**Background**
Dealers in hospital equipment want a mobile ultraviolet disinfection tower. Cleaning staff push it by hand into an empty patient room, plug it in and run it from outside. The dealer's own technicians change the lamps on site. Lamps broken in corridors and people walking in on a running cycle are the dealers' main worries.

**Goals**
- Give surfaces that face it from 3 m away, on every side, 2,000 J/m² of 254 nm light within 15 minutes.
- Guard the lamps against knocks whenever they are off, with no loose covers to handle.
- Put the lamps out within 1 s if somebody enters. No single fault may keep them lit.
- Let one technician change a lamp without tools.
- Place an emergency stop 0.8 to 1.3 m above the floor.

**Constraints**
- It passes a doorway 800 mm wide and 2.1 m high, whichever way its wheels point.
- Mass: 65 kg at most.
- The handle takes 250 N in any direction, with a foot on the base, without lasting damage.
- With brakes on, it stands on a 10 degree slope.
- Supply: 230 V, 50 Hz, from an earthed 16 A socket.
- It uses the lamp that the dealer stocks: 254 nm amalgam, 320 W, 19 mm across and 1,554 mm long, with a four-pin G10q base at one end.
- It is wiped daily with liquid disinfectant, which must not reach electrics or moving parts. Rooms are at 10 to 30 °C.
- Volume: 300 a year. Works cost: 6,000 euros at most.
- The maker is a small sheet-metal and turning shop. No single tool may cost more than 5,000 euros, which rules out injection moulds for large pieces.

---

**How many lamps**

I assume that a third of a lamp's power leaves as 254 nm light. Whatever guards the lamps will also block some of it, so I count half. Six lamps then give 6 × 320 / 3 / (4π × 3²) / 2 = 2.8 W/m² at 3 m, or about 2,500 J/m² in 15 minutes. Four would give 1,700 and miss; five would give 2,100, which leaves little for losses in the mirrors. Six lamps, 150 W of ballast loss and the 24 V supply draw about 2.1 kW, or 9.2 A.

**A guard that is also a mirror**

The lamps must stand upright, so the tower is already close to 1.9 m tall. A sleeve that lifts off them would need another 1.5 m above that. Instead, each lamp gets a half-round shell that turns round it. Parked, the shell faces outward and guards the quartz. Running, its mirrored inside sweeps light through the room. The cost is that for half of each turn the mirrors throw the light back at the mast, which is the half I deducted.

Turning the whole lamp cluster would twist six four-core lamp leads or need slip rings. With fixed lamps, the leads rise through hollow axles and never move.

The lamps stand on a 250 mm circle, 125 mm apart. The shells are 100 mm wide and their end discs 104 mm. A 4.76 mm handle spoke passes between two shells with 10 mm on each side. At 110 mm pitch the discs, lowered past it at assembly, would clear it by only 0.6 mm, and the 11.1 mm conduit for the stop lead would not pass at all.

**One motor for six shells**

Six geared motors would cost more and could drift out of step. One motor drives a 78-tooth sun gear round the mast, which meshes with six 47-tooth hub gears, all module 2. The pitch radii, 78 and 47 mm, add up to the 125 mm needed. Since 78 divides by six, all shells keep one phase.

- **Need:** I allow 0.3 N m of friction for each shell, 1.8 N m in all. Through 47/20 = 2.35:1 at 90%, the motor must give 0.85 N m.
- **Available:** the motor is rated at 3.5 N m, and its driver limits it to 1.44 N m. That gives 3.05 N m at the shells, at about 4 rpm.
- **Fingers:** 3.05 N m at a 50 mm radius is 61 N at a shell's edge. The encoder sees the stall and the drive backs off.
- **Teeth:** 3.05 N m on one hub gear is 65 N at the tooth, or 65 / (12 × 2 × 0.4) = 7 MPa in acetal 12 mm wide.
- **Motor shaft:** stalled, the pinion pushes it sideways with 1.44 / 0.02 / cos 20° = 77 N. The motor's supplier must confirm this.

The worm gearbox holds the parked shells. A slip hub set to 1.6 N m lets two hands turn them with the power off.

**Hot shells and lamp changes**

A sealed 40 × 52 × 7 bearing at the foot carries each shell. At the top, a PTFE bush runs on the fixed lamp holder and may slide. A shell 60 K warmer than the mast grows 1,563 × 23e-6 × 60 = 2.2 mm, and there is 3.5 mm of room.

The lamp's blind end sits in a sprung PTFE cup. Pushed up 9 mm, the lamp's 7.5 mm pins leave the socket. Its foot swings out, and its top leaves through a 23.3 mm gate in the holder, which a snap-on spring shield otherwise shuts.

**Mast, handle and stance**

The mast is an aluminium tube, 69.85 × 4.76 mm. At its foot, 250 N on the handle gives 250 × 0.724 = 181 N m and 12 MPa. Tripled at the screw holes, that is 37 MPa, low for 6061-T6. Steel would add mass for strength that is not needed. The mast foot stands on a 12.7 mm aluminium drive plate, which also carries all the gearing, so the centres of sun and hub gears come from one piece.

The handle is a welded steel ring on three spokes. A sideways pull at the rim puts 83 N on each spoke. Where the gusset ends, 90 mm inside the ring's centreline, that makes 83 × 90 / 60 mm³ = 125 MPa.

Four braked castors sit on outriggers that reach out from under the chassis. Their pivots form a 540 mm square. With the wheels trailing inward, the tipping edge is 270 − 36 = 234 mm from the centre. On a 420 mm square it would be 174 mm, and the braked tower would go over at 58 × 9.81 × 0.174 / 0.985 = 100 N on the handle.

**Getting the light off**

Two contactors in series feed the ballasts, each held by its own channel. The stop button and the main switch have a contact in both. Six motion sensors in the head and one under the chassis are split over two guard loops, and either loop drops both contactors. The remote control hangs on the door and calls five times a second; the lamps go out 0.6 s after its last call. A fault in it could keep the lamps lit, so every door also has two wired switches, one in each guard loop. If one sticks, the other still drops both contactors. Their lead goes into a socket under the base. Without it both loops are open and the lamps can't start; the socket's cap bridges nothing. The switches and lead for one door come with the tower, though the model that follows leaves them out, and each further door needs its own set.

**Liquid out, air through**

Each of the deck's seven large openings has a 3.5 mm raised lip. The foot discs overhang six of the lips by 12 mm, and V-rings close the gaps round posts, lamps and mast. Cooling air enters and leaves through the underside of the base. At a 10 K rise, 150 W needs 150 / (1.2 × 1,005 × 10) = 0.012 m³/s, or 45 m³/h. Two 120 mm fans blow it past the ballasts through washable filters.

The head's lid is closed, since vents in it would lie open above the fan and wiring. The air comes in under the lid's rim, which stands 10 mm outside the lens and hangs 6 mm below its edge. At the fan's full 30 m³/h it rises there at 30 / 3,600 / 0.011 = 0.8 m/s on average. Drops of 0.3 mm fall faster than that, at about 1.2 m/s, and so stay out.

**What deserves a tool**

At 300 towers a year the shells need 2.8 km of profile. That pays for an extrusion die, which gives the grooves for the mirror liner and the screw ports for nothing. The liner is bright aluminium sheet, slid in.

The base cover is vacuum-formed ABS. Both halves come off one form and differ only in their routed holes. The dish rim and lid are spun. Plates are laser-cut, which asks for flat shapes with through holes; hubs, posts and bushes are turned. Castors, bearings, motor, lamps, ballasts, switchgear, sensors and the remote's tablet are bought.

**Building and reaching things**

1. Weld outriggers, cord hooks and cover lugs to the chassis. Fit castors, inlet, filter, supply and fans.
2. Build the drive plate on the bench, with gears, motor, contactors and distribution block, and lower it on.
3. Fit ballasts, main board and deck.
4. Fit handle and controls to the mast, draw in the stop lead, and stand the mast on its foot.
5. Lower the six reflectors through the handle. Fit the head, then the lamps.
6. Slide in the cover halves and test every stop.

Two screws free either cover half, for the board and ballasts. Motor and contactors are reached through hatches from below. A hub gear or its bearing needs the column taken down; I accept that for slow, lightly loaded parts.

**Check against the brief**

- **Dose at 3 m:** to be tested; about 2,500 J/m² before losses in the mirrors, in warming up and with age. The test must start cold, with worn lamps.
- **Lamps guarded when off:** covered when parked, with 26 mm between quartz and mirror, though an impact test must show that shell and lamp survive a knock. Missed after a stop or a power cut. The motor then has no power, and the shells stay open until two hands shut them. Fingers can always enter the 25 mm gaps between shells. A small battery must feed the motor and its controller until the shells are shut, but never the second contactor, which now shares the motor's supply. As people may then be near, the force on a trapped finger has to be tested. The battery's circuit and charging have still to be worked out, and so has what the shells do when somebody presses the stop button because a finger is trapped.
- **Off within 1 s, and no single fault:** to be tested. The head's sensors reach 5 m; beyond that the door guard must act. The two switches on each door open a guard loop each, and I allow 0.1 s for the relay and contactors to drop. The remote control follows within 0.6 s, by a way of its own.
- **Tool-free lamp change:** to be tested. I estimate that it needs 2.25 m of headroom.
- **Stop height:** met; the button's top is at 1.10 m.
- **Doorway:** met; 745 mm wide with the castors at their worst, and 1,927 mm high.
- **Mass:** to be weighed. Adding up the pieces gives about 61 kg. Of that, the wide stance takes 4 × 85 × 116 × 9.53 mm of steel, or 3 kg.
- **250 N on the handle:** to be tested. The mast's 37 MPa and the spokes' 125 MPa lie well below yield, about 240 MPa for 6061-T6 and 235 MPa for S235, but the drive plate's bending and the screwed joints need a load test.
- **10 degree slope:** to be tested. With the centre of mass at an estimated 600 mm, it tips at 21 degrees.
- **Supply:** met, at 9.2 A.
- **Stocked lamp:** met; the sockets are G10q, and the cups sit 1,554 mm above them.
- **Liquid:** to be tested, at the head and at the base. The head must be wiped damp, never sprayed, as its air inlet is open from below. The dish under the inlet stands only 3 mm further out than the lid's rim, so some of the lamps' warm air may be drawn in; the head's temperature has to be tested too.
- **Room temperature:** to be tested.
- **Works cost and tool limit:** not costed; pieces and tools need quotes before release. The single motor, the shared cover form and the one extrusion die serve them.

The weak spot is tipping. Braked, with no foot on the base, the tower goes over at 61 × 9.81 × 0.234 / 0.985 = 142 N on the handle, which a push test must show to be enough. The castors stand so far out that they will trip more people. Both points stay open: the dealers have yet to be asked what push it must stand, and whether so wide a stance suits their wards, as a narrower one tips sooner. Staff must still be told to release the brakes before pushing.

**Open to knocks after a stop**

The battery and its circuit aren't in the model that follows, and their lack holds up its release: until the shells shut by themselves, a stopped tower can be pushed into a corridor with its lamps bare.

design.py (build123d, millimetres) builds the pieces and their assembly, and ends with product, the parts list, where each made piece names the folder of its shop programs. Its other words: bodies: what moves as one, the first standing still; joins: how the copies of a body hold; joints: a tree, each at 0 in the pose drawn; flexible: thin and springy; couples: gears, screws, belts and cables; rolls: how it runs on the floor; springs: their two ends; cables: drawn only; order: each copy with the way it comes from, and how far; show: about six seconds of the product at work; along: threaded on before the wire is fixed; beside: lies by the product; in_place: wound, tied or threaded where it sits; yearly: how many are made in a year; spec: the ratings, loads, sizes and flows of such a product; drives: what moves each axis. Part 1 of 4:

FILE: design.py
"""Mobile UV-C disinfection tower: six fixed amalgam lamps, each inside a half-round reflector that one gear train turns."""

import math

from build123d import *


# ---- Stock and threads
SHEET, DECK_T, PLATE, HEAVY_PLATE, OUTRIGGER_T = 1.52, 1.9, 4.76, 12.7, 9.53
EDGE = 0.5  # lead-in chamfer of turned pieces
EDGE_BREAK = 0.3  # milled on the cut edges of chassis, dish rim and lid that a hand meets
PITCH = {3: 0.5, 4: 0.7, 5: 0.8, 6: 1, 8: 1.25}
CORE = {3: 2.5, 4: 3.3, 5: 4.2, 6: 5, 8: 6.8}
CLEAR = {3: 3.4, 4: 4.5, 5: 5.5, 6: 6.6, 8: 9}
BLIND = {4: (9.5, 12), 5: (11, 14), 6: (14.5, 17.5)}  # depth of thread, depth of drill
CAP_HEAD = {3: (5.5, 3, 2.5), 4: (7, 4, 3), 5: (8.5, 5, 4), 6: (10, 6, 5)}  # ISO 4762: across, high, key
BUTTON_HEAD = {3: (5.7, 1.65, 2), 4: (7.6, 2.2, 2.5), 5: (9.5, 2.75, 3), 6: (10.5, 3.3, 4), 8: (14, 4.4, 5)}  # ISO 7380
WASHER, SMALL_WASHER, SPRING_WASHER = (9, 0.8, 4.3), (7, 0.5, 3.2), (6.2, 0.8, 3.1)  # ISO 7089 M4 and M3, DIN 127 M3: across, thick, bore
DOWEL, DOWEL_IN = (5, 12), 7.5  # ISO 2338, and how far it is pressed in
DOWEL_TIGHT, DOWEL_CORE, DOWEL_BLIND = 4.98, 4.8, 9  # its reamed holes, their drill, and the depth of a blind one
DOWEL_SLOT = (6, 5.02)  # takes its free end: long, wide

# ---- Column
LAMPS, LAMP_R = 6, 125
STEP = 360 / LAMPS
SEAM = STEP / 2  # the first seam between two reflectors
REAR = 90
SWEEP = 18  # each reflector's mouth, turned from straight out
LAMP_D, LAMP_L, LAMP_BASE_L = 19, 1554, 34
LAMP_END_D, LAMP_CAP_L, LAMP_WIRE = 19.5, 20, 1.3  # ceramic ends, and the far electrode's two insulated wires
LAMP_PINS, LAMP_PIN_D, LAMP_PIN_L = (7.9, 6.35), 2.35, 7.5  # G10q four-pin base
SOCKET_D, SOCKET_H = 22, 22
SHELL_R, SHELL_WALL, SHELL_L = 50, 1.5, 1563
SHELL_LIP = (5, 7)  # the grooved edges that hold the liner: deep, wide
PORT_R, PORT_D, PORT_ANGLE, PORT_MOUTH, PORT_DEPTH = 45, 7.2, 132, 1.6, 13  # screw ports behind the liner
LINER_T, LINER_R, LINER_X, LINER_ANGLE, LINER_L = 0.46, 47, 11, 148, SHELL_L - 0.8  # the liner runs hotter than its shell, and has room to grow
GROOVE_W = 1.2
DISC_D, DISC_BORE, HUB_SCREW_R = 104, 40.3, 30
MAST_D, MAST_WALL, MAST_L = 69.85, 4.76, 1597
PLUG_D, MAST_WAY, MAST_PILOT = 60.1, 20, 40  # plugs in the drawn tube's ends, their cable way and their pilots in the plates
SLIP = 0.05  # play of a pilot in its bore

# ---- Handle
HANDLE_R, HANDLE_TUBE, HANDLE_WALL, Z_HANDLE = 235, 25.4, 1.6, 985
HANDLE_VENT, HANDLE_VENT_ANGLE = 3, 60  # lets the air out of the ring as it is welded shut
COLLAR_D, COLLAR_BORE, COLLAR_H, Z_COLLAR = 76.2, 70.5, 80, 922  # the bore still slides down the mast after welding
SPOKES, SPOKE_ROOT, SPOKE_TIP, GUSSET_R = 3, 62, 16, 145
CONDUIT_D, CONDUIT_WALL, CONDUIT_BEND, CONDUIT_HOLE = 11.112, 1.2, 25, 11.4  # takes the lead of the controls through the rear seam
CONDUIT_FROM, CONDUIT_TO, CONDUIT_RISE, Z_CONDUIT = 36, 210, 46, 962
SLEEVE_D, SLEEVE_BORE, SLEEVE_FROM, SLEEVE_FLANGE = 8, 6, 24, (12, 1)  # lines the conduit, and ends well inside the mast
CONTROL_PLATE, CONTROL_BOX, CONTROL_H, CONTROL_LID_H, CONTROL_WALL = (104, 72, 8), (106, 68, 6), 54, 18, 2.5
CONTROL_PITCH, CONTROL_LID_SCREWS, CONTROL_THREAD_L = 52, (94, 56), 8

# ---- Castors, chassis and cover
CASTOR_H, CASTOR_R, CASTOR_PLATE, CASTOR_PATTERN = 135, 382, (76, 96, 3), (60, 80)  # the trade's 80 x 60 plate fitting
WHEEL_D, WHEEL_W, TRAIL, HOOD_D, CASTOR_HEADING = 100, 32, 36, 58, 82
PEDAL_PIVOT, PEDAL_TIP, PEDAL_W, PEDAL_THROW = (-55, -25), (-97, -49), 42, 12
OUTRIGGER_IN, OUTRIGGER_OUT, OUTRIGGER_W, OUTRIGGER_CORNER = 195, 425, 116, 8
CHASSIS_R = 267.5
VENT_L, VENT_W, VENT_STEP = 18, 8, 5  # air outlets outside the ballasts
VENT_ROWS = {257: (*range(6), *range(12, 18)), 244.5: (12, 13)}  # radius: the steps from the x axis that the outriggers leave free
GRILLE_RADII, GRILLE_W, GRILLE_WEB = (24, 34.5, 45, 55.5), 5.5, 6
HOOK_D, HOOK_BEND, HOOK_DROP, HOOK_REACH, HOOK_AT, HOOK_ANGLE = 6.35, 10, 28, 46, (92, -210), 30
HATCH, HATCH_WINDOW, HATCH_PATTERN, MOTOR_HATCH_Y = (116, 120, 30), (108, 94, 8), (60, 107), 145
TERMINAL_HATCH, TERMINAL_WINDOW, TERMINAL_PATTERN, TERMINAL_HATCH_Y = (116, 168, 30), (108, 142, 8), (60, 155), -98
COVER_WALL, COVER_BLEND, COVER_OPENING, COVER_PLAY = 3, 9, 162.5, 2  # the halves slide in under the deck and its seal
COVER_GAP, STRIP_W, STRIP_T = 1.5, 8, 0.8  # the seam at each side, and the flanges of its strip
LUG, LUG_ANGLE = 16, 32  # the lugs behind the cover's screws, each side of front and rear
Z_RIM, Z_SHOULDER, Z_BEVEL, Z_DECK = 145, 251, 273, 281
RIM_R, SHOULDER_R, BEVEL_R, CROWN_R = 272, 269, 247, 185
DECK_D, DECK_HOLE = 366, 75
DECK_SEAL_R, DECK_SEAL_NOSE, DECK_SEAL_TAIL, DECK_SEAL_GRIP = 189, 3.2, (8, 1), 0.4  # the pale rim round the deck
LABEL_ANGLE, LABEL_GAP, LABEL_H, LABEL_T, Z_LABEL = 21, 0.6, 56, 0.3, 158  # two rating plates on the front; width and gap in degrees
LIP_BORE, LIP_D, LIP_H = 70.6, 80, 3.5
INLET_Y, INLET_HOLE, INLET_SCREWS = -246, 24, 36
PLUG_BODY, PLUG_BOOT = (37, 52), (25, 36)  # across, long
PLUG_DROP, PLUG_THREAD = 9, 12

# ---- Reflector drive
MODULE, SUN_TEETH, HUB_TEETH, PINION_TEETH, BACKLASH = 2, 78, 47, 20, 0.15  # 78 divides by six, so all reflectors keep one phase
PINION_R = MODULE * (SUN_TEETH + PINION_TEETH) / 2
PILLAR_D, PILLAR_L, PILLAR_R = 15.875, 74, 160
DRIVE_PLATE_R, DRIVE_PLATE_FLAT = 183, 170  # at its corners, and at its sides, where the leads come up
SPACER_R, SPACER_D, SPACER_NOSE = 155, 25.4, 14
SUN_LIFT, GEAR_LIFT, GEAR_W, GEAR_SPIGOT, PINION_W = 6, 17, 12, 2, 10  # heights above the drive plate, face widths
CLUTCH_D, CLUTCH_HUB, CLUTCH_SEAT, CLUTCH_THREAD, CLUTCH_SINK, CLUTCH_NUT_H = 25, 20, 14, 12, 11.5, 8
TIMING_D, TIMING_R, TIMING_ANGLE = 4, 39, 30  # a setting pin goes through the drive plate into each hub gear
MOTOR_PLATE, MOTOR_WINDOW, MOTOR_PLATE_X, MOTOR_BUSH_HOLE = (76, 76, 6), (66, 47, 4), -9.5, 14
HUB_BEARING, SUN_BEARING = (40, 52, 7), (80, 100, 10)  # 61808 and 61816
HUB_CLIP, SUN_CLIP = (38.5, 1.6, 1.5, 2.3), (77.6, 2.7, 2.5, 3.4)  # snap rings SW 40 and SW 80, without lugs: groove, its width, ring's thickness and breadth
LAMP_SEAL, POST_SEAL, MAST_SEAL, SEAL_GRIP = (4, 4.5), (4, 9), (6, 9), 0.3  # V-rings VA-20, VS-30 and VA-70: section, fitted width
HUB_D, HUB_H, HUB_PILOT, HUB_PILOT_L = 68, 23, 40, 6  # the pilot stands proud of the foot disc
POST_H, POST_PILOT, POST_WAY, POST_NOSE = 68, 20, 12, 30
POST_D, POST_SEAT_L, HUB_BORE, GEAR_BORE, SUN_BORE, CLIP_ROOM = 43, 13.5, 32, 48.5, 96, (50.4, 17)  # each shoulder touches one ring only
FOOT_D, FOOT_SHOULDER, FOOT_H, CAP_PLUG_L, PILOT_L = 85, 25, 105, 32, 4
MAGNET, MAGNET_HOLE, MAGNET_DEPTH = (6, 8), 6.2, 8.2
HOME_D, HOME_PITCH, HOME_L, HOME_GAP = 8, 1, 35, 4  # the gear's screw heads pass through the gap
MOTOR_BOX, MOTOR_END, MOTOR_CAN, MOTOR_PATTERN, ENCODER = (58, 40, 33), 18, (31.5, 52), (48, 30), (30, 14)
SHAFT_D, SHAFT_OUT, SHAFT_FLAT, MOTOR_THREAD_L = 8, 15, 3, 6

# ---- Electrics in the base
BALLAST, BALLAST_R, BALLAST_FEET = (52, 170, 66), 214, 180
BALLAST_PLUG, BALLAST_PLUG_IN, BALLAST_LATCH = (10, 20, 18), 8, (11.2, 6, 5)
BASE_FAN, HEAD_FAN = (120, 25, 105, 116, 42), (60, 15, 50, 57, 26)  # standard frames: side, depth, square of the holes, bore, hub
FAN_R, DUST_FILTER_D, DUST_FILTER_T = 120, 126, 3
GUARD_T, GUARD_RISE = 0.8, 3
SUPPLY, SUPPLY_PATTERN, SUPPLY_R, SUPPLY_THREAD_L = (99, 82, 30), (74, 62), 145, 2  # a screw that goes deeper can touch live parts
FILTER, FILTER_FEET, FILTER_R = (60, 44, 30), 58, 125
BLOCK, BLOCK_FEET, BLOCK_Y = (84, 28, 18), 96, -50  # the distribution block of the ballasts' mains and of all earths
BLOCK_WAYS = ("drive plate", "ballast 5", "feed", "ballast 4", "ballast 3", "head", "ballast 2", "ballast 1", "ballast 6", "filter")
BLOCK_POLES, CLAMP_PITCH, CLAMP_D, CLAMP_DEPTH = ("earth", "neutral", "live"), 8, 3.6, 2
FOOT_SENSOR, FOOT_DOME, FOOT_STEM, FOOT_NUT, FOOT_SENSOR_Y = (44, 22), 34, (20, 16), (24, 6), 16  # across and long; its stem is M20 x 1.5
DOOR_FLANGE, DOOR_STEM, DOOR_NUT, DOOR_Y = (19, 10), (16, 14), (20, 5), 234  # across and long; its stem is M16 x 1.5
DOOR_THREAD, DOOR_CAP, STEM_PITCH = (12, 7), (15, 12), 1.5  # M12 x 1 connector to IEC 61076-2-101
RAIL, RAIL_Y, BREAKER_RAIL_L = (100, 35, 7.5), -122, 50  # top-hat rail to EN 60715
Z_BREAKER, BREAKER_PLATE, BREAKER_WINDOW = 208, (50, 56, 3), 40
WINDOW_CAP_D, WINDOW_CAP_WALL, WINDOW_CAP_IN, WINDOW_CAP_TAB, TETHER_L, TETHER_W = 52, 2, 5.2, 34, 40, 10
MODULAR = (36, 82, 73)  # two modules to DIN 43880
PANEL_HOLE = 22.5  # 22 mm panel hole to IEC 60947-5-1
SWITCH_BLOCK, SWITCH_DEPTH, THERMAL_H = (30, 38), 47, 20
CLIP_D, CLIP_T, CLIP_W, CLIP_LEG = 8, 1.2, 10, 8  # P-clip: loop, band, and from the cable's side to the screw
MAIN_BOARD, MAIN_BOARD_R, BOARD_T, STANDOFF_H = (150, 54), 226, 1.6, 10
JST_PITCH = {"PH": 2, "XH": 2.5, "VH": 3.96}
JST_SOCKET = {"PH": (3.9, 4.5, 6), "XH": (4.9, 5.75, 7), "VH": (3.9, 8.5, 10.9)}  # longer than its row of pins, deep, high
JST_MATED_H = {"PH": 8, "XH": 10, "VH": 16.5}
VH_PIN_HOLE = 1.7
AERIAL_X, AERIAL_NOTCH = -21, (40, 28, 4)  # the radio's aerial lies at the board's outer edge, over a notch in the shelf

# ---- Remote control
REMOTE, REMOTE_T, REMOTE_SCREEN, REMOTE_GLASS, REMOTE_GRIP = (228, 186, 16), 17, (176, 112, 2), 1, (110, 26)
REMOTE_AT, REMOTE_SCREEN_Y, REMOTE_GRIP_Y, REMOTE_JOINT = (-30, 600), -20, 66, 1.5

# ---- Head
DISH_R, DISH_BEVEL, DISH_H, MOUTH_R, SPIN_BEND = 185, 7, 34, 170.6, 3.5
DISH_DISC_HOLE = DISC_D + 3  # the top discs lie flush in the dish's floor
DISH_MAST_HOLE, DISH_GAP = 77, 16
CAP_D, CAP_H, TOP_PLATE_R = 75, 16, 170
TOP_HUB_H, BUSH_D, BUSH_H = 10, 46, 7
HOLDER_D, HOLDER_BORE, HOLDER_DROP = 28.4, 25, 82
GATE_X, GATE_DROP = 4.5, 31  # the holder is cut away outside this plane and below this depth: a gate 23.3 wide
NECK_D, NECK_DROP, NECK_L, SHIELD_T, SHIELD_ANGLE, SHIELD_PLAY = 27.4, 28, 52, 0.46, 216, 0.5  # the shield that shuts the gate, and its seat
AXLE_D, AXLE_L, AXLE_BORE, LEDGE_DROP = 30, 26, 27, 12  # the holder's upper part, and the ledge in it that keeps the cup
CUP_SEAT, CUP_DEPTH, CUP_FLOOR, CUP_H, CUP_RIM, CUP_VENT, CUP_PLAY = 20.5, 8, 4, 16, 4, 10, 0.5
HOLDER_FLANGE, HOLDER_FLANGE_H, HOLDER_SCREW_R, STRAP_W = 50, 7.5, 19.5, 20
SPRING_D, SPRING_WIRE, SPRING_FREE, SPRING_COILS = 16, 1.2, 34, 6
LID_POST_R, ROD_D, LID_POST_L, LID_R, LID_H = 152, 12.7, 45, 180, 15.5
LENS_R, LENS_T, LENS_H, LENS_HOLE = 170, 3, LID_POST_L - 8, 11  # air passes between lens and lid
BAND_R, BAND_H, BAND_SCREW_UP, LEAD_HOLE = LID_POST_R + ROD_D / 2, 28, -8.5, 5
LIGHT_UP, LIGHTS, LIGHT_STEP, SENSOR_ANGLE, SENSOR_D = 24, 12, 4.25, 9, 10
SENSOR_NOSE, SENSOR_BODY = 16, (18, 24)
HEAD_BOARD_D = 124

# ---- Heights above the floor
Z_CHASSIS = CASTOR_H + OUTRIGGER_T
Z_BAY = Z_CHASSIS + PLATE
Z_DRIVE = Z_BAY + PILLAR_L + HEAVY_PLATE
HUB_LIFT = GEAR_LIFT + GEAR_W
BEARING_LIFT = HUB_LIFT + GEAR_SPIGOT
CLUTCH_TOP = SUN_LIFT + PINION_W + CLUTCH_NUT_H
Z_CROWN = Z_DECK - COVER_PLAY
Z_DISC = Z_DRIVE + HUB_LIFT + HUB_H
Z_SHELL = Z_DISC + PLATE
Z_LAMP = Z_DRIVE + POST_H
Z_MAST = Z_DRIVE + FOOT_SHOULDER
Z_CAP = Z_MAST + MAST_L
Z_TOP = Z_CAP + CAP_H + PLATE
Z_DISH = Z_TOP - PLATE - DISH_GAP - SHEET
Z_LIGHT = Z_TOP + LIGHT_UP
HEIGHT = Z_TOP + LID_POST_L + SHEET
Z_CUP = Z_LAMP + LAMP_L
Z_CONTROL = Z_HANDLE + HANDLE_TUBE / 2 + PLATE
SPRING_L = Z_TOP + HOLDER_FLANGE_H - Z_CUP - CUP_FLOOR

UP = (Align.CENTER, Align.CENTER, Align.MIN)
HANG = (Align.CENTER, Align.CENTER, Align.MAX)
FLIP = Rot(180, 0, 0)


def up(z):
    return Pos(0, 0, z)


def turned(angle):
    return Rot(0, 0, angle)


def circle_of(count, r, z=0, start=0, down=False):
    """Places on a pitch circle, facing up or down."""
    return [turned(start + 360 * k / count) * Pos(r, 0, z) * (FLIP if down else Pos()) for k in range(count)]


def radial(count, r, z, start):
    """Places on a cylinder, facing outward."""
    return [place * Rot(0, 90, 0) for place in circle_of(count, r, z, start)]


def corners(x, y, z=0):
    return [Pos(a * x / 2, b * y / 2, z) for a in (-1, 1) for b in (-1, 1)]


def each(places, spots, then=Pos()):
    return [place * spot * then for place in places for spot in spots]


# ---- Hole patterns, each in the coordinates of the piece that carries it; but for discs and castors
CASTOR_HOLES = corners(*CASTOR_PATTERN)
PORTS = [turned(side * PORT_ANGLE) * Pos(PORT_R, 0) for side in (1, -1)]
PORT_THREADS = each([FLIP, up(SHELL_L)], PORTS)
DISC_HOLES = [turned(angle) * Pos(HUB_SCREW_R, 0) for angle in (-90, 0, 90)]  # clear of the mirror; a disc fits its hub one way only
GEAR_HOLES = [turned(angle) * Pos(HUB_SCREW_R, 0) * FLIP for angle in (-50, 50, 180)]  # and so does a gear
TIMING_HOLE = turned(TIMING_ANGLE) * Pos(TIMING_R, 0) * FLIP
MAGNET_SEAT = Pos(0, -HUB_SCREW_R, GEAR_W)
POST_HOLES = circle_of(2, 15.5, down=True)
SOCKET_GRUB = radial(1, POST_NOSE / 2, POST_H - 4.5, 0)
PINION_GRUB = radial(1, CLUTCH_HUB / 2, -5, 0)
RETAINER_HOLES = circle_of(3, 56, down=True)
FOOT_HOLES = circle_of(6, 30, down=True)
FOOT_CROSS_Z, CAP_CROSS_Z, COLLAR_CROSS_Z = (72, 95), -20, range(10, COLLAR_H, 15)
FOOT_DOWEL_Z, DOWEL_ROW, COLLAR_ROW = 84, REAR + STEP, SEAM + 180
FOOT_CROSS = [place for z in FOOT_CROSS_Z for place in radial(3, PLUG_D / 2, z, REAR)]
CAP_CROSS = radial(3, PLUG_D / 2, CAP_CROSS_Z, REAR)
CAP_HOLES = circle_of(4, 27, start=45)
MAST_HOLES = [place for z in (*(z - FOOT_SHOULDER for z in FOOT_CROSS_Z), MAST_L + CAP_CROSS_Z) for place in radial(3, MAST_D / 2, z, REAR)]
COLLAR_HOLES = [place for z in COLLAR_CROSS_Z for place in radial(1, COLLAR_D / 2, z, COLLAR_ROW)]  # one row, which draws the collar against the mast
MAST_THREADS = [place for z in COLLAR_CROSS_Z for place in radial(1, MAST_D / 2, Z_COLLAR - Z_MAST + z, COLLAR_ROW)]
COLLAR_WAY, MAST_SIDE_WAY = radial(1, COLLAR_D / 2, Z_CONDUIT - Z_COLLAR, REAR), radial(1, MAST_D / 2, Z_CONDUIT - Z_MAST, REAR)
# Four dowels set the top plate's axles over the drive plate's: plate to foot, foot to mast, mast to cap, cap to plate
FOOT_DOWEL, CAP_DOWEL = circle_of(1, 30, start=SEAM, down=True), circle_of(1, 27, CAP_H)
FOOT_CROSS_DOWEL, CAP_CROSS_DOWEL = (radial(1, PLUG_D / 2, z, DOWEL_ROW) for z in (FOOT_DOWEL_Z, CAP_CROSS_Z))
MAST_DOWELS = [place for z in (FOOT_DOWEL_Z - FOOT_SHOULDER, MAST_L + CAP_CROSS_Z) for place in radial(1, MAST_D / 2, z, DOWEL_ROW)]
CONTROL_HOLES, SWITCH_HOLES, CONTROL_WAY = circle_of(2, 30, start=30), circle_of(2, CONTROL_PITCH / 2), [Pos(0, CONDUIT_TO - HANDLE_R)]
CONTROL_BOSSES, CONTROL_THREADS = corners(*CONTROL_LID_SCREWS), corners(*CONTROL_LID_SCREWS, CONTROL_H - CONTROL_LID_H)
HOLDER_HOLES, STRAP_HOLES = circle_of(2, HOLDER_SCREW_R), circle_of(2, HOLDER_SCREW_R, start=90)
LID_POST_CROSS = radial(1, ROD_D / 2, LIGHT_UP + BAND_SCREW_UP, 0)
MOTOR_HOLES = each([Pos(MOTOR_END - MOTOR_BOX[0] / 2, 0)], corners(*MOTOR_PATTERN))
MOTOR_PLATE_HOLES = each([Pos(-23, 0)], corners(34, 62))
BALLAST_HOLES = circle_of(2, BALLAST_FEET / 2, start=90)
FAN_HOLES, HEAD_FAN_HOLES = (corners(fan[2], fan[2]) for fan in (BASE_FAN, HEAD_FAN))
SUPPLY_HOLES = corners(*SUPPLY_PATTERN)
FILTER_HOLES, BLOCK_HOLES = circle_of(2, FILTER_FEET / 2, start=90), circle_of(2, BLOCK_FEET / 2)
CLAMPS = {(name, pole): Pos(CLAMP_PITCH * (k - (len(BLOCK_WAYS) - 1) / 2), CLAMP_PITCH * row, BLOCK[2]) for k, name in enumerate(BLOCK_WAYS) for row, pole in enumerate(BLOCK_POLES, -1)}
RAIL_HOLES, INLET_HOLES, THERMAL_HOLES = circle_of(2, 30), circle_of(2, INLET_SCREWS / 2), circle_of(2, 12, start=90)
HATCH_HOLES, TERMINAL_HATCH_HOLES = corners(*HATCH_PATTERN), corners(*TERMINAL_PATTERN)
BREAKER_RAIL_HOLES = circle_of(2, 15)
BREAKER_PLATE_HOLES = each([Pos(0, Z_DRIVE - HEAVY_PLATE / 2 - Z_BREAKER)], circle_of(2, 10))
SHELF_HOLES = [Pos(9, y) for y in (-2, 18)]  # off the middle, to pass an outrigger
MAIN_BOARD_HOLES, HEAD_BOARD_HOLES = corners(MAIN_BOARD[0] - 10, MAIN_BOARD[1] - 10), circle_of(6, 42, start=0)

# ---- Places in plan
STATIONS = circle_of(LAMPS, LAMP_R)
ROTORS = each(STATIONS, [turned(SWEEP)])
DIAGONALS = circle_of(4, 0, start=45)
PILLARS = circle_of(LAMPS, PILLAR_R)
SPACERS = circle_of(LAMPS, SPACER_R, start=SEAM)
LID_POSTS = circle_of(LAMPS, LID_POST_R, start=SEAM)
BALLASTS = circle_of(LAMPS, BALLAST_R)
FANS = [turned(angle) * Pos(FAN_R, 0) for angle in (30, 150)]
HOOKS = [Pos(*HOOK_AT) * turned(HOOK_ANGLE), Pos(-HOOK_AT[0], HOOK_AT[1]) * turned(180 - HOOK_ANGLE)]
AT_MOTOR = Pos(0, PINION_R) * turned(-90)
AT_HOME = STATIONS[2] * Pos(0, HUB_SCREW_R)
THERMOSTATS = [turned(330) * Pos(238, 0, Z_BAY) * turned(90), turned(204) * Pos(95, 0, Z_TOP) * turned(90)]  # in the air that leaves the ballasts, and in the head
AT_HEAD_FAN = Pos(0, 104, Z_TOP)
AT_SUPPLY = turned(210) * Pos(SUPPLY_R, 0) * turned(90)
AT_FILTER = turned(330) * Pos(FILTER_R, 0)
AT_RAIL, AT_INLET = Pos(0, RAIL_Y), Pos(0, INLET_Y)
AT_BLOCK, AT_FOOT_SENSOR, AT_DOOR = Pos(0, BLOCK_Y), Pos(0, FOOT_SENSOR_Y), Pos(0, DOOR_Y)
AT_TERMINAL_HATCH, AT_MOTOR_HATCH = Pos(0, TERMINAL_HATCH_Y), Pos(0, MOTOR_HATCH_Y)
HATCH_SEATS = each([AT_TERMINAL_HATCH], TERMINAL_HATCH_HOLES) + each([AT_MOTOR_HATCH], HATCH_HOLES)
AT_BOARD = turned(SEAM) * Pos(MAIN_BOARD_R, 0) * turned(-90)  # over the ballasts and outside the deck: only the plastic cover lies round its aerial
SHELF_PILLARS = each([AT_BOARD], SHELF_HOLES)
AT_BREAKER = turned(REAR + STEP) * Pos(DRIVE_PLATE_R, 0, Z_BREAKER) * Rot(0, 90, 0) * turned(90)
CHASSIS_EARTH, DRIVE_EARTH, HEAD_EARTH = EARTHS = Pos(0, -195, Z_BAY), Pos(-64, -24, Z_DRIVE - HEAVY_PLATE) * FLIP * turned(180), Pos(-1.5, -128, Z_TOP) * turned(180)
CLIP_HOLE = Pos(-CLIP_LEG - CLIP_D / 2, -74, Z_TOP)  # bears the weight of the leads in the mast
COVER_DRAFT = math.atan2(RIM_R - SHOULDER_R, Z_SHOULDER - Z_RIM)
AT_WINDOW, *COVER_HOLES = (
    turned(angle) * Pos(RIM_R - (z - Z_RIM) * math.tan(COVER_DRAFT), 0, z) * Rot(0, 90 - math.degrees(COVER_DRAFT), 0)
    for angle, z in ((REAR + STEP, Z_BREAKER), *((REAR + side * LUG_ANGLE, Z_BAY + LUG / 2 + 0.2) for side in (-1, 1))))
AT_TETHER = AT_WINDOW * Pos(TETHER_L, 0)
COVER_SEATS = each(circle_of(2, 0), COVER_HOLES)
AT_CONTROL = Pos(0, HANDLE_R, Z_CONTROL)
AT_STOP, AT_SWITCH = each([AT_CONTROL * up(CONTROL_H)], SWITCH_HOLES)

# JST sockets on the boards: series, poles, place. On each board only leads that may change places share a series and a number of poles
MAIN_SOCKETS = {
    **{f"fault {k + 1}": ("PH", 2, Pos(*at)) for k, at in enumerate(((67, -2), (-67, -2), (-67, 9), (56, 9), (56, -2), (67, 9)))},
    **{name: (series, poles, Pos(x, -12)) for name, series, poles, x in (
        ("motor", "XH", 6, -56), ("home", "PH", 3, -41), ("fan 2", "XH", 2, -31), ("fan 1", "XH", 2, -22), ("supply", "VH", 2, -13), ("thermal", "XH", 3, -2.5),
        ("stop", "PH", 4, 9), ("head", "XH", 7, 25.5), ("contactor 1", "XH", 4, 45), ("contactor 2", "XH", 4, 59))},
    "door": ("PH", 5, Pos(-42, 8)), "foot sensor": ("XH", 5, Pos(3.25, 10)),
}
HEAD_SOCKETS = {
    **{f"light {k + 1}": ("XH", 2, place * turned(90)) for k, place in enumerate(circle_of(LAMPS, 54, start=SENSOR_ANGLE + SEAM))},
    **{f"sensor {k + 1}": ("XH", 4, place * turned(90)) for k, place in enumerate(circle_of(LAMPS, 54, start=SENSOR_ANGLE))},
    "base": ("XH", 7, Pos(0, -28)), "head fan": ("XH", 2, Pos(0, 24)), "head thermal": ("XH", 3, Pos(-22, -9) * turned(90)),
}

# ---- Turned pieces: where they start, then steps (diameter, up to z, and a chamfer if not EDGE) outside and inside
PILLAR_STEPS = (0, [(PILLAR_D, PILLAR_L)], [])
SPACER_STEPS = (0, [(SPACER_D, Z_CROWN - COVER_WALL - Z_DRIVE), (SPACER_NOSE, Z_DECK - Z_DRIVE)], [])
LID_POST_STEPS = (0, [(ROD_D, LID_POST_L)], [])
POST_STEPS = (-PILOT_L, [(POST_PILOT - SLIP, 0), (POST_D, BEARING_LIFT, 0.3), (HUB_BEARING[0], BEARING_LIFT + POST_SEAT_L), (POST_NOSE, POST_H)], [(POST_WAY, POST_H - SOCKET_H), (SOCKET_D + 0.2, POST_H)])
HUB_STEPS = (0, [(HUB_D, HUB_H), (HUB_PILOT, HUB_H + HUB_PILOT_L)], [(HUB_BEARING[1], GEAR_SPIGOT + HUB_BEARING[2]), (*CLIP_ROOM, 0.2), (HUB_BORE, HUB_H + HUB_PILOT_L)])
HUB_GEAR_STEPS = (0, [(MODULE * (HUB_TEETH + 2), GEAR_W), (HUB_BEARING[1] - 0.1, GEAR_W + GEAR_SPIGOT, 0.3)], [(GEAR_BORE, GEAR_W + GEAR_SPIGOT, 0.3)])
SUN_STEPS = (0, [(MODULE * (SUN_TEETH + 2), HUB_LIFT - SUN_LIFT)], [(SUN_BEARING[1], SUN_BEARING[2]), (SUN_BORE, HUB_LIFT - SUN_LIFT)])
PINION_STEPS = (SUN_LIFT, [(MODULE * (PINION_TEETH + 2), SUN_LIFT + PINION_W)], [(CLUTCH_SEAT, SUN_LIFT + PINION_W)])
FOOT_STEPS = (-PILOT_L, [(MAST_PILOT - SLIP, 0), (FOOT_D, SUN_LIFT), (SUN_BEARING[0], FOOT_SHOULDER), (PLUG_D, FOOT_H, 1)], [(MAST_WAY, FOOT_H, 1)])
CAP_STEPS = (-CAP_PLUG_L, [(PLUG_D, 0, 1), (CAP_D, CAP_H), (MAST_PILOT - SLIP, CAP_H + PILOT_L)], [(MAST_WAY, CAP_H + PILOT_L, 1)])
LIP_STEPS = (-DECK_T, [(DECK_HOLE - 0.3, 0, 0.3), (LIP_D, LIP_H)], [(LIP_BORE, LIP_H)])
COLLAR_STEPS = (0, [(COLLAR_D, COLLAR_H)], [(COLLAR_BORE, COLLAR_H)])
TOP_HUB_STEPS = (0, [(HUB_D, TOP_HUB_H)], [(BUSH_D, BUSH_H), (HUB_BORE, TOP_HUB_H)])
BUSH_STEPS = (-PILOT_L, [(HUB_PILOT, 0), (BUSH_D - 0.2, BUSH_H)], [(AXLE_D + 0.3, BUSH_H, 1)])  # PTFE grows 0.75% more than its seat when hot
HOLDER_STEPS = (-HOLDER_DROP, [(HOLDER_D, -AXLE_L), (AXLE_D - SLIP, 0, 0.3), (HOLDER_FLANGE, HOLDER_FLANGE_H)], [(HOLDER_BORE, -LEDGE_DROP, 0.3), (AXLE_BORE, HOLDER_FLANGE_H)])
CUP_STEPS = (-CUP_DEPTH, [(HOLDER_BORE - CUP_PLAY, CUP_H - CUP_RIM, 0.3), (AXLE_BORE - CUP_PLAY, CUP_H, 0.2)], [(CUP_SEAT, 0, 1.2), (CUP_VENT, CUP_FLOOR), (SPRING_D + 1, CUP_H)])

# ---- Spun and formed pieces: the corners (r, z) of the face that lies on the tool
COVER_LINE = [(COVER_OPENING, Z_CROWN), (CROWN_R, Z_CROWN), (BEVEL_R, Z_BEVEL), (SHOULDER_R, Z_SHOULDER), (RIM_R, Z_RIM)]
CROWN_SLOPE = (Z_CROWN - Z_BEVEL) / (BEVEL_R - CROWN_R)
SEAL_FOOT, STRIP_END = ((r, Z_CROWN - (r - CROWN_R) * CROWN_SLOPE) for r in (DECK_SEAL_R, DECK_SEAL_R + DECK_SEAL_NOSE / 2))
STRIP_LINE = [STRIP_END, *COVER_LINE[2:]]
DISH_LINE = [(MOUTH_R, 0), (DISH_R - SHEET - DISH_BEVEL, 0), (DISH_R - SHEET, DISH_BEVEL), (DISH_R - SHEET, DISH_H - SHEET)]
LID_LINE = [(0, 0), (LID_R, 0), (LID_R, LID_H - SHEET)]


# ---- Shared features
def contour(start, steps, side):
    """The line (r, z) along steps, with a chamfer on each corner that stands out. side: 1 outside, -1 in a bore."""
    points = []
    for k, (d, end, *own) in enumerate(steps):
        r, c = d / 2, own[0] if own else EDGE
        first, last = (not 0 <= n < len(steps) or side * (d - steps[n][0]) > 0 for n in (k - 1, k + 1))
        points += [(r - side * c, start), (r, start + c)] if first else [(r, start)]
        points += [(r, end - c), (r - side * c, end)] if last else [(r, end)]
        start = end
    return points


def half_section(start, outside, inside):
    bore = contour(start, inside, -1) or [(0, start), (0, outside[-1][1])]
    with BuildSketch(Plane.XZ) as section:
        Polygon(*contour(start, outside, 1), *reversed(bore), align=None)
    return section.sketch


def wall_section(line, blend, wall, side=Side.RIGHT):
    with BuildSketch(Plane.XZ) as section:
        with BuildLine():
            FilletPolyline(*line, radius=blend)
            offset(amount=wall, side=side)
        make_face()
    return section.sketch


def gear_outline(teeth):
    """Involute teeth of 20 degrees, the first on +x; they run a little past the blank's rim."""
    pitch_r, pressure = MODULE * teeth / 2, math.radians(20)
    base, root, tip = pitch_r * math.cos(pressure), pitch_r - 1.25 * MODULE, pitch_r + 1.1 * MODULE
    foot = max(base, root)

    def at(r, tooth, side):
        roll = math.acos(min(base / r, 1))
        half = (math.pi * MODULE / 2 - BACKLASH) / (2 * pitch_r) + math.tan(pressure) - pressure - math.tan(roll) + roll
        angle = 2 * math.pi * tooth / teeth + side * half
        return r * math.cos(angle), r * math.sin(angle)

    with BuildSketch() as outline:
        edges = []
        for tooth in range(teeth):
            for side in (-1, 1):
                edges.append(Edge.make_spline([Vector(at(foot + (tip - foot) * k / 4, tooth, side)) for k in range(5)]))
                if root < base:
                    edges.append(Edge.make_line(at(root, tooth, side), at(base, tooth, side)))
            edges += [Edge.make_line(at(tip, tooth, -1), at(tip, tooth, 1)), Edge.make_line(at(root, tooth, 1), at(root, tooth + 1, -1))]
        make_face(edges)
    return outline.sketch


def drilled(places, d, depth):
    with Locations(*places):
        Cylinder(d / 2, depth, align=HANG, mode=Mode.SUBTRACT)


def drill_point(floors, d):
    with Locations(*each(floors, [FLIP])):
        Cone(d / 2, 0, 0.3 * d, align=UP, mode=Mode.SUBTRACT)


def tapped_blind(places, d):
    thread, drill = BLIND[d]
    drilled(places, d, thread)
    drilled(places, CORE[d], drill)


def dowelled(blind, cross):
    """Tight holes in a plug of the mast. The cross dowel can be driven on into the cable way."""
    drilled(blind, DOWEL_TIGHT, DOWEL_BLIND)
    drill_point(each(blind, [up(-DOWEL_BLIND)]), DOWEL_CORE)
    drilled(cross, DOWEL_TIGHT, PLUG_D / 2)


def slotted(places, depth):
    """A dowel's slot only clocks. It runs the way in which a pilot or a shoulder already locates the piece."""
    with BuildSketch(*places) as slots:
        SlotOverall(*DOWEL_SLOT)
    extrude(slots.sketch, amount=-depth, mode=Mode.SUBTRACT)


def pierced(holes):
    """Round holes in a sketch: diameter and places of each kind."""
    for d, places in holes:
        with Locations(*[(place.position.X, place.position.Y) for place in places]):
            Circle(d / 2, mode=Mode.SUBTRACT)


def sector(inner, outer, angle):
    """Part of a ring, centred on +x."""
    with BuildSketch() as part_ring:
        Circle(outer)
        Circle(inner, mode=Mode.SUBTRACT)
        Polygon((0, 0), *[(2 * outer * math.cos(a), 2 * outer * math.sin(a)) for a in (math.radians(k * angle / 4) for k in range(-2, 3))], align=None, mode=Mode.INTERSECT)
    return part_ring.sketch


# ---- Base
VENT_RING = [turned(half + side * (k + 0.5) * VENT_STEP) * Pos(r, 0) for r, steps in VENT_ROWS.items() for k in steps for side in (-1, 1) for half in (0, 180)]
VENTS = [vent for vent in VENT_RING if (vent.position - AT_INLET.position).length > INLET_HOLE]
CHASSIS_DRILLED = [(CLEAR[3], each([AT_SUPPLY], SUPPLY_HOLES))]
CHASSIS_THREADS = [
    (3, each([AT_INLET], INLET_HOLES) + each(THERMOSTATS[:1], THERMAL_HOLES)),
    (4, each(BALLASTS, BALLAST_HOLES) + each(FANS, FAN_HOLES) + each([AT_FILTER], FILTER_HOLES) + HATCH_SEATS + [CHASSIS_EARTH]),
]


def grille_slots(side=BASE_FAN[0]):
    size = side / BASE_FAN[0]
    with BuildSketch() as slots:
        for r in reversed(GRILLE_RADII):
            Circle(size * (r + GRILLE_W / 2))
            Circle(size * (r - GRILLE_W / 2), mode=Mode.SUBTRACT)
        Rectangle(side, size * GRILLE_WEB, mode=Mode.SUBTRACT)
        Rectangle(size * GRILLE_WEB, side, mode=Mode.SUBTRACT)
    return slots.sketch


def make_chassis():
    """Carries everything. The fans draw filtered air in through the grilles; it passes over all six ballasts and leaves by the slots outside them"""
    with BuildPart() as chassis:
        with BuildSketch():
            Circle(CHASSIS_R)
            with Locations(*FANS):
                add(grille_slots(), mode=Mode.SUBTRACT)
            with Locations(AT_MOTOR_HATCH):
                RectangleRounded(*HATCH_WINDOW, mode=Mode.SUBTRACT)
            with Locations(AT_TERMINAL_HATCH):
                RectangleRounded(*TERMINAL_WINDOW, mode=Mode.SUBTRACT)
            with Locations(*VENTS):
                SlotOverall(VENT_L, VENT_W, rotation=90, mode=Mode.SUBTRACT)
            pierced([(CLEAR[6], PILLARS + SHELF_PILLARS + HOOKS), (INLET_HOLE, [AT_INLET]), (FOOT_STEM[0] + EDGE, [AT_FOOT_SENSOR]), (DOOR_STEM[0] + EDGE, [AT_DOOR]),
                     *CHASSIS_DRILLED, *CHASSIS_THREADS])
        extrude(amount=PLATE)
    return chassis.part


def make_service_hatch():
    """Lies under the motor"""
    with BuildPart() as hatch:
        with BuildSketch():
            RectangleRounded(*HATCH)
            pierced([(CLEAR[4], HATCH_HOLES)])
        extrude(amount=DECK_T)
    return hatch.part


def make_terminal_hatch():
    """Lies under the contactors and the distribution block, which face it"""
    with BuildPart() as hatch:
        with BuildSketch():
            RectangleRounded(*TERMINAL_HATCH)
            pierced([(CLEAR[4], TERMINAL_HATCH_HOLES)])
        extrude(amount=DECK_T)
    return hatch.part


def make_board_shelf():
    """Carries the main board, plugs upward, under the rear cover, and screens it from the ballasts"""
    with BuildPart() as shelf:
        with BuildSketch():
            RectangleRounded(*MAIN_BOARD, 3)
            with Locations((AERIAL_X, MAIN_BOARD[1] / 2)):
                RectangleRounded(*AERIAL_NOTCH, mode=Mode.SUBTRACT)
            pierced([(CLEAR[6], SHELF_HOLES), (CLEAR[3], MAIN_BOARD_HOLES)])
        extrude(amount=DECK_T)
    return shelf.part


def make_breaker_plate():
    """Hangs on a corner of the drive plate, and holds the breaker upright behind its window"""
    with BuildPart() as plate:
        with BuildSketch():
            RectangleRounded(*BREAKER_PLATE)
            pierced([(CLEAR[4], BREAKER_PLATE_HOLES), (4, BREAKER_RAIL_HOLES)])
        extrude(amount=PLATE)
    return plate.part


def make_cover_lug():
    """Stands on the chassis's rim behind a screw of the cover"""
    with BuildPart() as lug:
        with BuildSketch():
            RectangleRounded(LUG, LUG, 2)
            pierced([(4, [Pos()])])
        extrude(amount=PLATE)
    return lug.part


def make_outrigger():
    with BuildPart() as outrigger:
        with BuildSketch():
            with Locations(((OUTRIGGER_IN + OUTRIGGER_OUT) / 2 - CASTOR_R, 0)):
                RectangleRounded(OUTRIGGER_OUT - OUTRIGGER_IN, OUTRIGGER_W, OUTRIGGER_CORNER)
            pierced([(8, CASTOR_HOLES)])
        extrude(amount=OUTRIGGER_T)
    return outrigger.part


def make_cord_hook():
    """One of the two horns on which the cord is wound."""
    with BuildPart() as hook:
        with BuildLine(Plane.XZ):
            FilletPolyline((0, 0), (0, -HOOK_DROP), (HOOK_REACH, -HOOK_DROP), radius=HOOK_BEND)
        with BuildSketch():
            Circle(HOOK_D / 2)
        sweep()
    return hook.part


def make_base_cover():
    """The front half. Its crown slides in between the deck and the spacers' shoulders, and two screws hold its skirt."""
    with BuildPart() as cover:
        revolve(wall_section(COVER_LINE, COVER_BLEND, COVER_WALL), Axis.Z, 180)
        Box(3 * RIM_R, COVER_GAP, 2 * Z_DECK, align=UP, mode=Mode.SUBTRACT)
        drilled(each(COVER_HOLES, [up(1)]), CLEAR[5], 2 * COVER_WALL)
    return cover.part


def make_rear_cover():
    """Comes off the same tool. The breaker's lever and test button stand behind its window, which a cap seals"""
    with BuildPart() as cover:
        add(make_base_cover())
        drilled([AT_WINDOW * up(1)], BREAKER_WINDOW, 2 * COVER_WALL)
        drilled([AT_TETHER * up(1)], CLEAR[5], 2 * COVER_WALL)
    return cover.part


def make_deck():
    with BuildPart() as deck:
        with BuildSketch():
            Circle(DECK_D / 2)
            pierced([(DECK_HOLE, [*STATIONS, Pos()]), (CLEAR[4], SPACERS)])
        extrude(amount=DECK_T)
    return deck.part


def make_deck_lip():
    """Stands up under a foot disc or round the mast, and keeps cleaning liquid from the gears"""
    with BuildPart() as lip:
        revolve(half_section(*LIP_STEPS), Axis.Z)
    return lip.part


def make_pillar():
    with BuildPart() as pillar:
        revolve(half_section(*PILLAR_STEPS), Axis.Z)
        tapped_blind([FLIP, up(PILLAR_L)], 6)
    return pillar.part


def make_deck_spacer():
    """Its shoulder carries the cover; its nose centres it, and lets the deck screw tighten on metal"""
    with BuildPart() as spacer:
        revolve(half_section(*SPACER_STEPS), Axis.Z)
        tapped_blind([FLIP, up(Z_DECK - Z_DRIVE)], 4)
    return spacer.part


# ---- Reflector drive
DRIVE_PLATE_BORES = [(POST_PILOT, STATIONS), (MAST_PILOT, [Pos()])]
DRIVE_PLATE_HOLES = [(CLEAR[4], each(STATIONS, POST_HOLES) + SPACERS), (CLEAR[6], PILLARS + FOOT_HOLES), (TIMING_D, each(ROTORS, [TIMING_HOLE]))]
DRIVE_PLATE_THREADS = [(4, each([AT_RAIL], RAIL_HOLES) + each([AT_BLOCK], BLOCK_HOLES) + each([AT_MOTOR], MOTOR_PLATE_HOLES) + [DRIVE_EARTH])]
DRIVE_PLATE_EDGE_THREADS = each([up(HEAVY_PLATE - Z_DRIVE) * AT_BREAKER], BREAKER_PLATE_HOLES)

def make_drive_plate():
    """Thick enough that 250 N on the handle leans the mast's foot by less than 3 minutes of arc."""
    with BuildPart() as plate:
        with BuildSketch() as outline:
            RegularPolygon(DRIVE_PLATE_FLAT, LAMPS, major_radius=False, rotation=SEAM)
            RegularPolygon(DRIVE_PLATE_R, LAMPS, major_radius=False, mode=Mode.INTERSECT)
            fillet(outline.vertices(), 6)
            with Locations(AT_MOTOR * Pos(MOTOR_PLATE_X, 0)):
                RectangleRounded(*MOTOR_WINDOW, mode=Mode.SUBTRACT)
            pierced([(HOME_D, [AT_HOME]), *DRIVE_PLATE_BORES, *DRIVE_PLATE_HOLES, *DRIVE_PLATE_THREADS])
        extrude(amount=HEAVY_PLATE)
        slotted(FOOT_DOWEL, HEAVY_PLATE)
        tapped_blind(DRIVE_PLATE_EDGE_THREADS, 4)
    return plate.part


def make_motor_plate():
    """Lets motor and pinion come out downward as one, and sets the pinion's backlash."""
    with BuildPart() as plate:
        with BuildSketch():
            with Locations((MOTOR_PLATE_X, 0)):
                RectangleRounded(*MOTOR_PLATE)
            pierced([(MOTOR_BUSH_HOLE, [Pos()]), (CLEAR[4], MOTOR_HOLES + MOTOR_PLATE_HOLES)])
        extrude(amount=DECK_T)
    return plate.part


def clip_groove(shaft, clip, z):
    with BuildSketch(Plane.XZ) as groove:
        with Locations((clip[0] / 2, z)):
            Rectangle(shaft - clip[0], clip[1], align=(Align.MIN, Align.MIN))
    return groove.sketch


def make_socket_post():
    """The fixed axle of a reflector. It holds the lamp's socket above the foot disc, by a set screw under the V-ring; the lead runs down its bore."""
    with BuildPart() as post:
        revolve(half_section(*POST_STEPS), Axis.Z)
        revolve(clip_groove(HUB_BEARING[0], HUB_CLIP, BEARING_LIFT + HUB_BEARING[2]), Axis.Z, mode=Mode.SUBTRACT)
        tapped_blind(POST_HOLES, 4)
        drilled(SOCKET_GRUB, 4, 8)
    return post.part


def make_lower_hub():
    with BuildPart() as hub:
        revolve(half_section(*HUB_STEPS), Axis.Z)
        tapped_blind(GEAR_HOLES + each([up(HUB_H)], DISC_HOLES), 4)
    return hub.part


def make_hub_gear():
    """Its spigot shuts the bearing into the hub, and the hub shuts the home magnet into its pocket."""
    with BuildPart() as gear:
        revolve(half_section(*HUB_GEAR_STEPS), Axis.Z)
        extrude(gear_outline(HUB_TEETH), amount=HUB_LIFT, both=True, mode=Mode.INTERSECT)
        drilled(GEAR_HOLES, CLEAR[4], GEAR_W)
        drilled([TIMING_HOLE], TIMING_D, GEAR_W)
        drilled([MAGNET_SEAT], MAGNET_HOLE, MAGNET_DEPTH)
        drill_point([MAGNET_SEAT * up(-MAGNET_DEPTH)], MAGNET_HOLE)
    return gear.part


def make_sun_gear():
    with BuildPart() as gear:
        revolve(half_section(*SUN_STEPS), Axis.Z)
        extrude(gear_outline(SUN_TEETH), amount=HUB_LIFT, both=True, mode=Mode.INTERSECT)
        tapped_blind(RETAINER_HOLES, 4)
    return gear.part


def make_bearing_retainer():
    with BuildPart() as retainer:
        with BuildSketch():
            Circle(SUN_BEARING[1] / 2 + 13)
            pierced([(SUN_BORE, [Pos()]), (CLEAR[4], RETAINER_HOLES)])
        extrude(amount=DECK_T)
    return retainer.part


def make_pinion():
    """Lies between the linings of the slip hub."""
    with BuildPart() as pinion:
        revolve(half_section(*PINION_STEPS), Axis.Z)
        extrude(gear_outline(PINION_TEETH), amount=HUB_LIFT, both=True, mode=Mode.INTERSECT)
    return pinion.part


# ---- Mast and handle
def make_mast_foot():
    """Carries the mast and the sun gear's bearing"""
    with BuildPart() as foot:
        revolve(half_section(*FOOT_STEPS), Axis.Z)
        revolve(clip_groove(SUN_BEARING[0], SUN_CLIP, SUN_LIFT + SUN_BEARING[2]), Axis.Z, mode=Mode.SUBTRACT)
        tapped_blind(FOOT_HOLES + FOOT_CROSS, 6)
        dowelled(FOOT_DOWEL, FOOT_CROSS_DOWEL)
    return foot.part


def make_mast():
    """Its ends are milled square, and stand on the shoulders of foot and cap."""
    with BuildPart() as mast:
        with BuildSketch():
            Circle(MAST_D / 2)
            Circle(MAST_D / 2 - MAST_WALL, mode=Mode.SUBTRACT)
        extrude(amount=MAST_L)
        drilled(MAST_HOLES, CLEAR[6], 2 * MAST_WALL)
        drilled(MAST_THREADS, 4, 2 * MAST_WALL)
        slotted(MAST_DOWELS, 2 * MAST_WALL)
        drilled(MAST_SIDE_WAY, CONDUIT_HOLE, 2 * MAST_WALL)
    return mast.part


def make_mast_cap():
    with BuildPart() as cap:
        revolve(half_section(*CAP_STEPS), Axis.Z)
        tapped_blind(CAP_CROSS, 6)
        tapped_blind(each([up(CAP_H)], CAP_HOLES), 5)
        dowelled(CAP_DOWEL, CAP_CROSS_DOWEL)
    return cap.part


def make_handle_ring():
    with BuildPart() as ring:
        with BuildSketch(Plane.XZ):
            with Locations((HANDLE_R, 0)):
                Circle(HANDLE_TUBE / 2)
                Circle(HANDLE_TUBE / 2 - HANDLE_WALL, mode=Mode.SUBTRACT)
        revolve(axis=Axis.Z, revolution_arc=359.95)  # the ends are butt-welded
        drilled(circle_of(1, HANDLE_R, -HANDLE_TUBE / 2, HANDLE_VENT_ANGLE, down=True), HANDLE_VENT, 2 * HANDLE_WALL)
    return ring.part


def make_spoke():
    """An upright blade that passes through a seam, with a gusset toward the collar."""
    root, top = COLLAR_D / 2, SPOKE_TIP / 2
    with BuildPart() as spoke:
        with BuildSketch():
            Polygon((root, top - SPOKE_ROOT), (GUSSET_R, -top), (HANDLE_R, -top), (HANDLE_R, top), (root, top), align=None)
            pierced([(HANDLE_TUBE, [Pos(HANDLE_R, 0)])])
        extrude(amount=PLATE)
    return spoke.part


def make_handle_collar():
    with BuildPart() as collar:
        revolve(half_section(*COLLAR_STEPS), Axis.Z)
        drilled(COLLAR_HOLES, CLEAR[4], COLLAR_D - COLLAR_BORE)
        drilled(COLLAR_WAY, CONDUIT_HOLE, COLLAR_D - COLLAR_BORE)
    return collar.part


def make_conduit():
    """Shields the lead of the controls from the light, from the collar into the floor of their box"""
    with BuildPart() as conduit:
        with BuildLine(Plane.XZ):
            FilletPolyline((CONDUIT_FROM, 0), (CONDUIT_TO, 0), (CONDUIT_TO, CONDUIT_RISE), radius=CONDUIT_BEND)
        with BuildSketch(Plane.YZ.offset(CONDUIT_FROM)):
            Circle(CONDUIT_D / 2)
            Circle(CONDUIT_D / 2 - CONDUIT_WALL, mode=Mode.SUBTRACT)
        sweep()
    return conduit.part


def make_control_plate():
    """Lies on the rear of the handle and carries the box of the stop button and the main switch"""
    with BuildPart() as plate:
        with BuildSketch():
            RectangleRounded(*CONTROL_PLATE)
            pierced([(4, CONTROL_HOLES), (CONDUIT_HOLE, CONTROL_WAY)])
        extrude(amount=PLATE)
    return plate.part


# ---- Reflector
def shell_profile():
    """The extruded half round, its mouth toward +x and the lamp at its centre."""
    with BuildSketch() as profile:
        Circle(SHELL_R)
        Circle(SHELL_R - SHELL_WALL, mode=Mode.SUBTRACT)
        with GridLocations(0, 2 * SHELL_R - SHELL_LIP[1], 1, 2):
            RectangleRounded(2 * SHELL_LIP[0], SHELL_LIP[1], EDGE)
        with Locations((LINER_X - LINER_R - LINER_T, 0)):
            Rectangle(SHELL_R, SHELL_WALL, align=(Align.MAX, Align.CENTER))  # the rib that backs the liner
        with Locations(*PORTS):
            Circle(PORT_D / 2)
            Rectangle(PORT_D, CORE[4], align=(Align.MIN, Align.CENTER))
            Circle(CORE[4] / 2, mode=Mode.SUBTRACT)
            Rectangle(PORT_D, PORT_MOUTH, align=(Align.MAX, Align.CENTER), mode=Mode.SUBTRACT)
        with Locations(Pos(LINER_X, 0) * turned(180)):
            add(sector(LINER_R - 0.1, LINER_R - 0.1 + GROOVE_W, LINER_ANGLE + 0.5), mode=Mode.SUBTRACT)
        Circle(SHELL_R, mode=Mode.INTERSECT)
        Rectangle(2 * SHELL_R, 3 * SHELL_R, align=(Align.MIN, Align.CENTER), mode=Mode.SUBTRACT)
        fillet(profile.vertices().group_by(Axis.X)[-1], EDGE)
    return profile.sketch


def make_reflector_shell():
    with BuildPart() as shell:
        extrude(shell_profile(), amount=SHELL_L)
        drilled(PORT_THREADS, 4, PORT_DEPTH)
    return shell.part


def make_mirror_liner():
    with BuildPart() as liner:
        extrude(sector(LINER_R, LINER_R + LINER_T, LINER_ANGLE), amount=LINER_L)
    return liner.part


def make_end_disc():
    with BuildPart() as disc:
        with BuildSketch():
            Circle(DISC_D / 2)
            pierced([(DISC_BORE, [Pos()]), (CLEAR[4], DISC_HOLES + PORTS)])
        extrude(amount=PLATE)
    return disc.part


def make_upper_hub():
    with BuildPart() as hub:
        revolve(half_section(*TOP_HUB_STEPS), Axis.Z)
        drilled(each([up(TOP_HUB_H)], DISC_HOLES), 4, TOP_HUB_H)
    return hub.part


def make_upper_bush():
    """Shut in between hub and disc. It runs on the lamp holder, and slides up it as the shell grows warm"""
    with BuildPart() as bush:
        revolve(half_section(*BUSH_STEPS), Axis.Z)
    return bush.part


# ---- Head
TOP_PLATE_BORES = [(AXLE_D, STATIONS), (MAST_PILOT, [Pos()])]
TOP_PLATE_THREADS = [(3, HEAD_BOARD_HOLES + each(THERMOSTATS[1:], THERMAL_HOLES)), (4, each(STATIONS, HOLDER_HOLES) + each([AT_HEAD_FAN], HEAD_FAN_HOLES) + [HEAD_EARTH, CLIP_HOLE])]
SENSORS = radial(LAMPS, BAND_R, 0, SENSOR_ANGLE)
LIGHT_LEADS = radial(LAMPS, BAND_R + SHEET, 0, SENSOR_ANGLE + SEAM)
BAND_SCREWS = radial(LAMPS, BAND_R + SHEET, BAND_SCREW_UP, SEAM)
BAND_HOLES = [(SENSOR_D + 0.2, each(SENSORS, [up(SHEET)])), (LEAD_HOLE, LIGHT_LEADS), (CLEAR[3], BAND_SCREWS)]
LENS_HOLES = [(LENS_HOLE, radial(LAMPS, LENS_R, LIGHT_UP, SENSOR_ANGLE))]


def make_dish_rim():
    with BuildPart() as rim:
        revolve(wall_section(DISH_LINE, SPIN_BEND, SHEET), Axis.Z)
    return rim.part


def make_dish_floor():
    with BuildPart() as floor:
        with BuildSketch():
            Circle(DISH_R - SHEET - 0.1)
            pierced([(DISH_DISC_HOLE, STATIONS), (DISH_MAST_HOLE, [Pos()]), (CLEAR[4], LID_POSTS)])
        extrude(amount=SHEET)
    return floor.part


def make_head_lid():
    """Closed on top. The head's fan draws air in under its rim and over the lens, and blows it out round the top discs"""
    with BuildPart() as lid:
        revolve(wall_section(LID_LINE, SPIN_BEND, SHEET), Axis.Z)
        drilled(LID_POSTS, CLEAR[4], SHEET)
    return lid.part


def make_top_plate():
    with BuildPart() as plate:
        with BuildSketch():
            Circle(TOP_PLATE_R)
            pierced([(CLEAR[5], CAP_HOLES), (CLEAR[4], LID_POSTS), (HEAD_FAN[3], [AT_HEAD_FAN]), *TOP_PLATE_BORES, *TOP_PLATE_THREADS])
        extrude(amount=PLATE)
        slotted(each([up(PLATE - CAP_H)], CAP_DOWEL), PLATE)
    return plate.part


def make_lamp_holder():
    """Shrouds the lamp's blind end without touching it or its wires, guides the cup, and is the reflector's upper axle.
    Its outer side is open, so that the lamp leans and leaves without bearing on metal."""
    with BuildPart() as holder:
        revolve(half_section(*HOLDER_STEPS), Axis.Z)
        revolve(clip_groove(HOLDER_D, (NECK_D, NECK_L), -NECK_DROP - NECK_L), Axis.Z, mode=Mode.SUBTRACT)
        with Locations((GATE_X + HOLDER_D / 2, 0, -GATE_DROP)):
            Box(HOLDER_D, HOLDER_D, HOLDER_DROP, align=HANG, mode=Mode.SUBTRACT)
        drilled(each([up(HOLDER_FLANGE_H)], HOLDER_HOLES), CLEAR[4], HOLDER_FLANGE_H)
        drilled(each([up(HOLDER_FLANGE_H)], STRAP_HOLES), 4, HOLDER_FLANGE_H)
    return holder.part


def make_holder_shield():
    """A rolled spring clip that snaps over the holder's gate, between the shoulders of its neck."""
    with BuildPart() as shield:
        extrude(sector(NECK_D / 2, NECK_D / 2 + SHIELD_T, SHIELD_ANGLE), amount=NECK_L - SHIELD_PLAY)
    return shield.part


def make_lamp_cup():
    """Insulates and cushions the lamp's ceramic cap, and stays in the holder with its spring. A lamp is changed without tools:
    the shield is pulled off, the lamp pushed up 9 against the spring, its foot swung out 75 and lowered to the cover's crown,
    and its top led out through the gate; clear of the head, it is drawn up through the handle, leaning outward"""
    with BuildPart() as cup:
        revolve(half_section(*CUP_STEPS), Axis.Z)
    return cup.part


def make_lamp_strap():
    with BuildPart() as strap:
        with BuildSketch():
            SlotOverall(HOLDER_FLANGE + 2, STRAP_W, rotation=90)
            pierced([(CLEAR[4], STRAP_HOLES)])
        extrude(amount=DECK_T)
    return strap.part


def make_lamp_spring():
    with BuildPart() as spring:
        Cylinder(SPRING_D / 2, SPRING_L, align=UP)
        Hole(SPRING_D / 2 - SPRING_WIRE)
    return spring.part
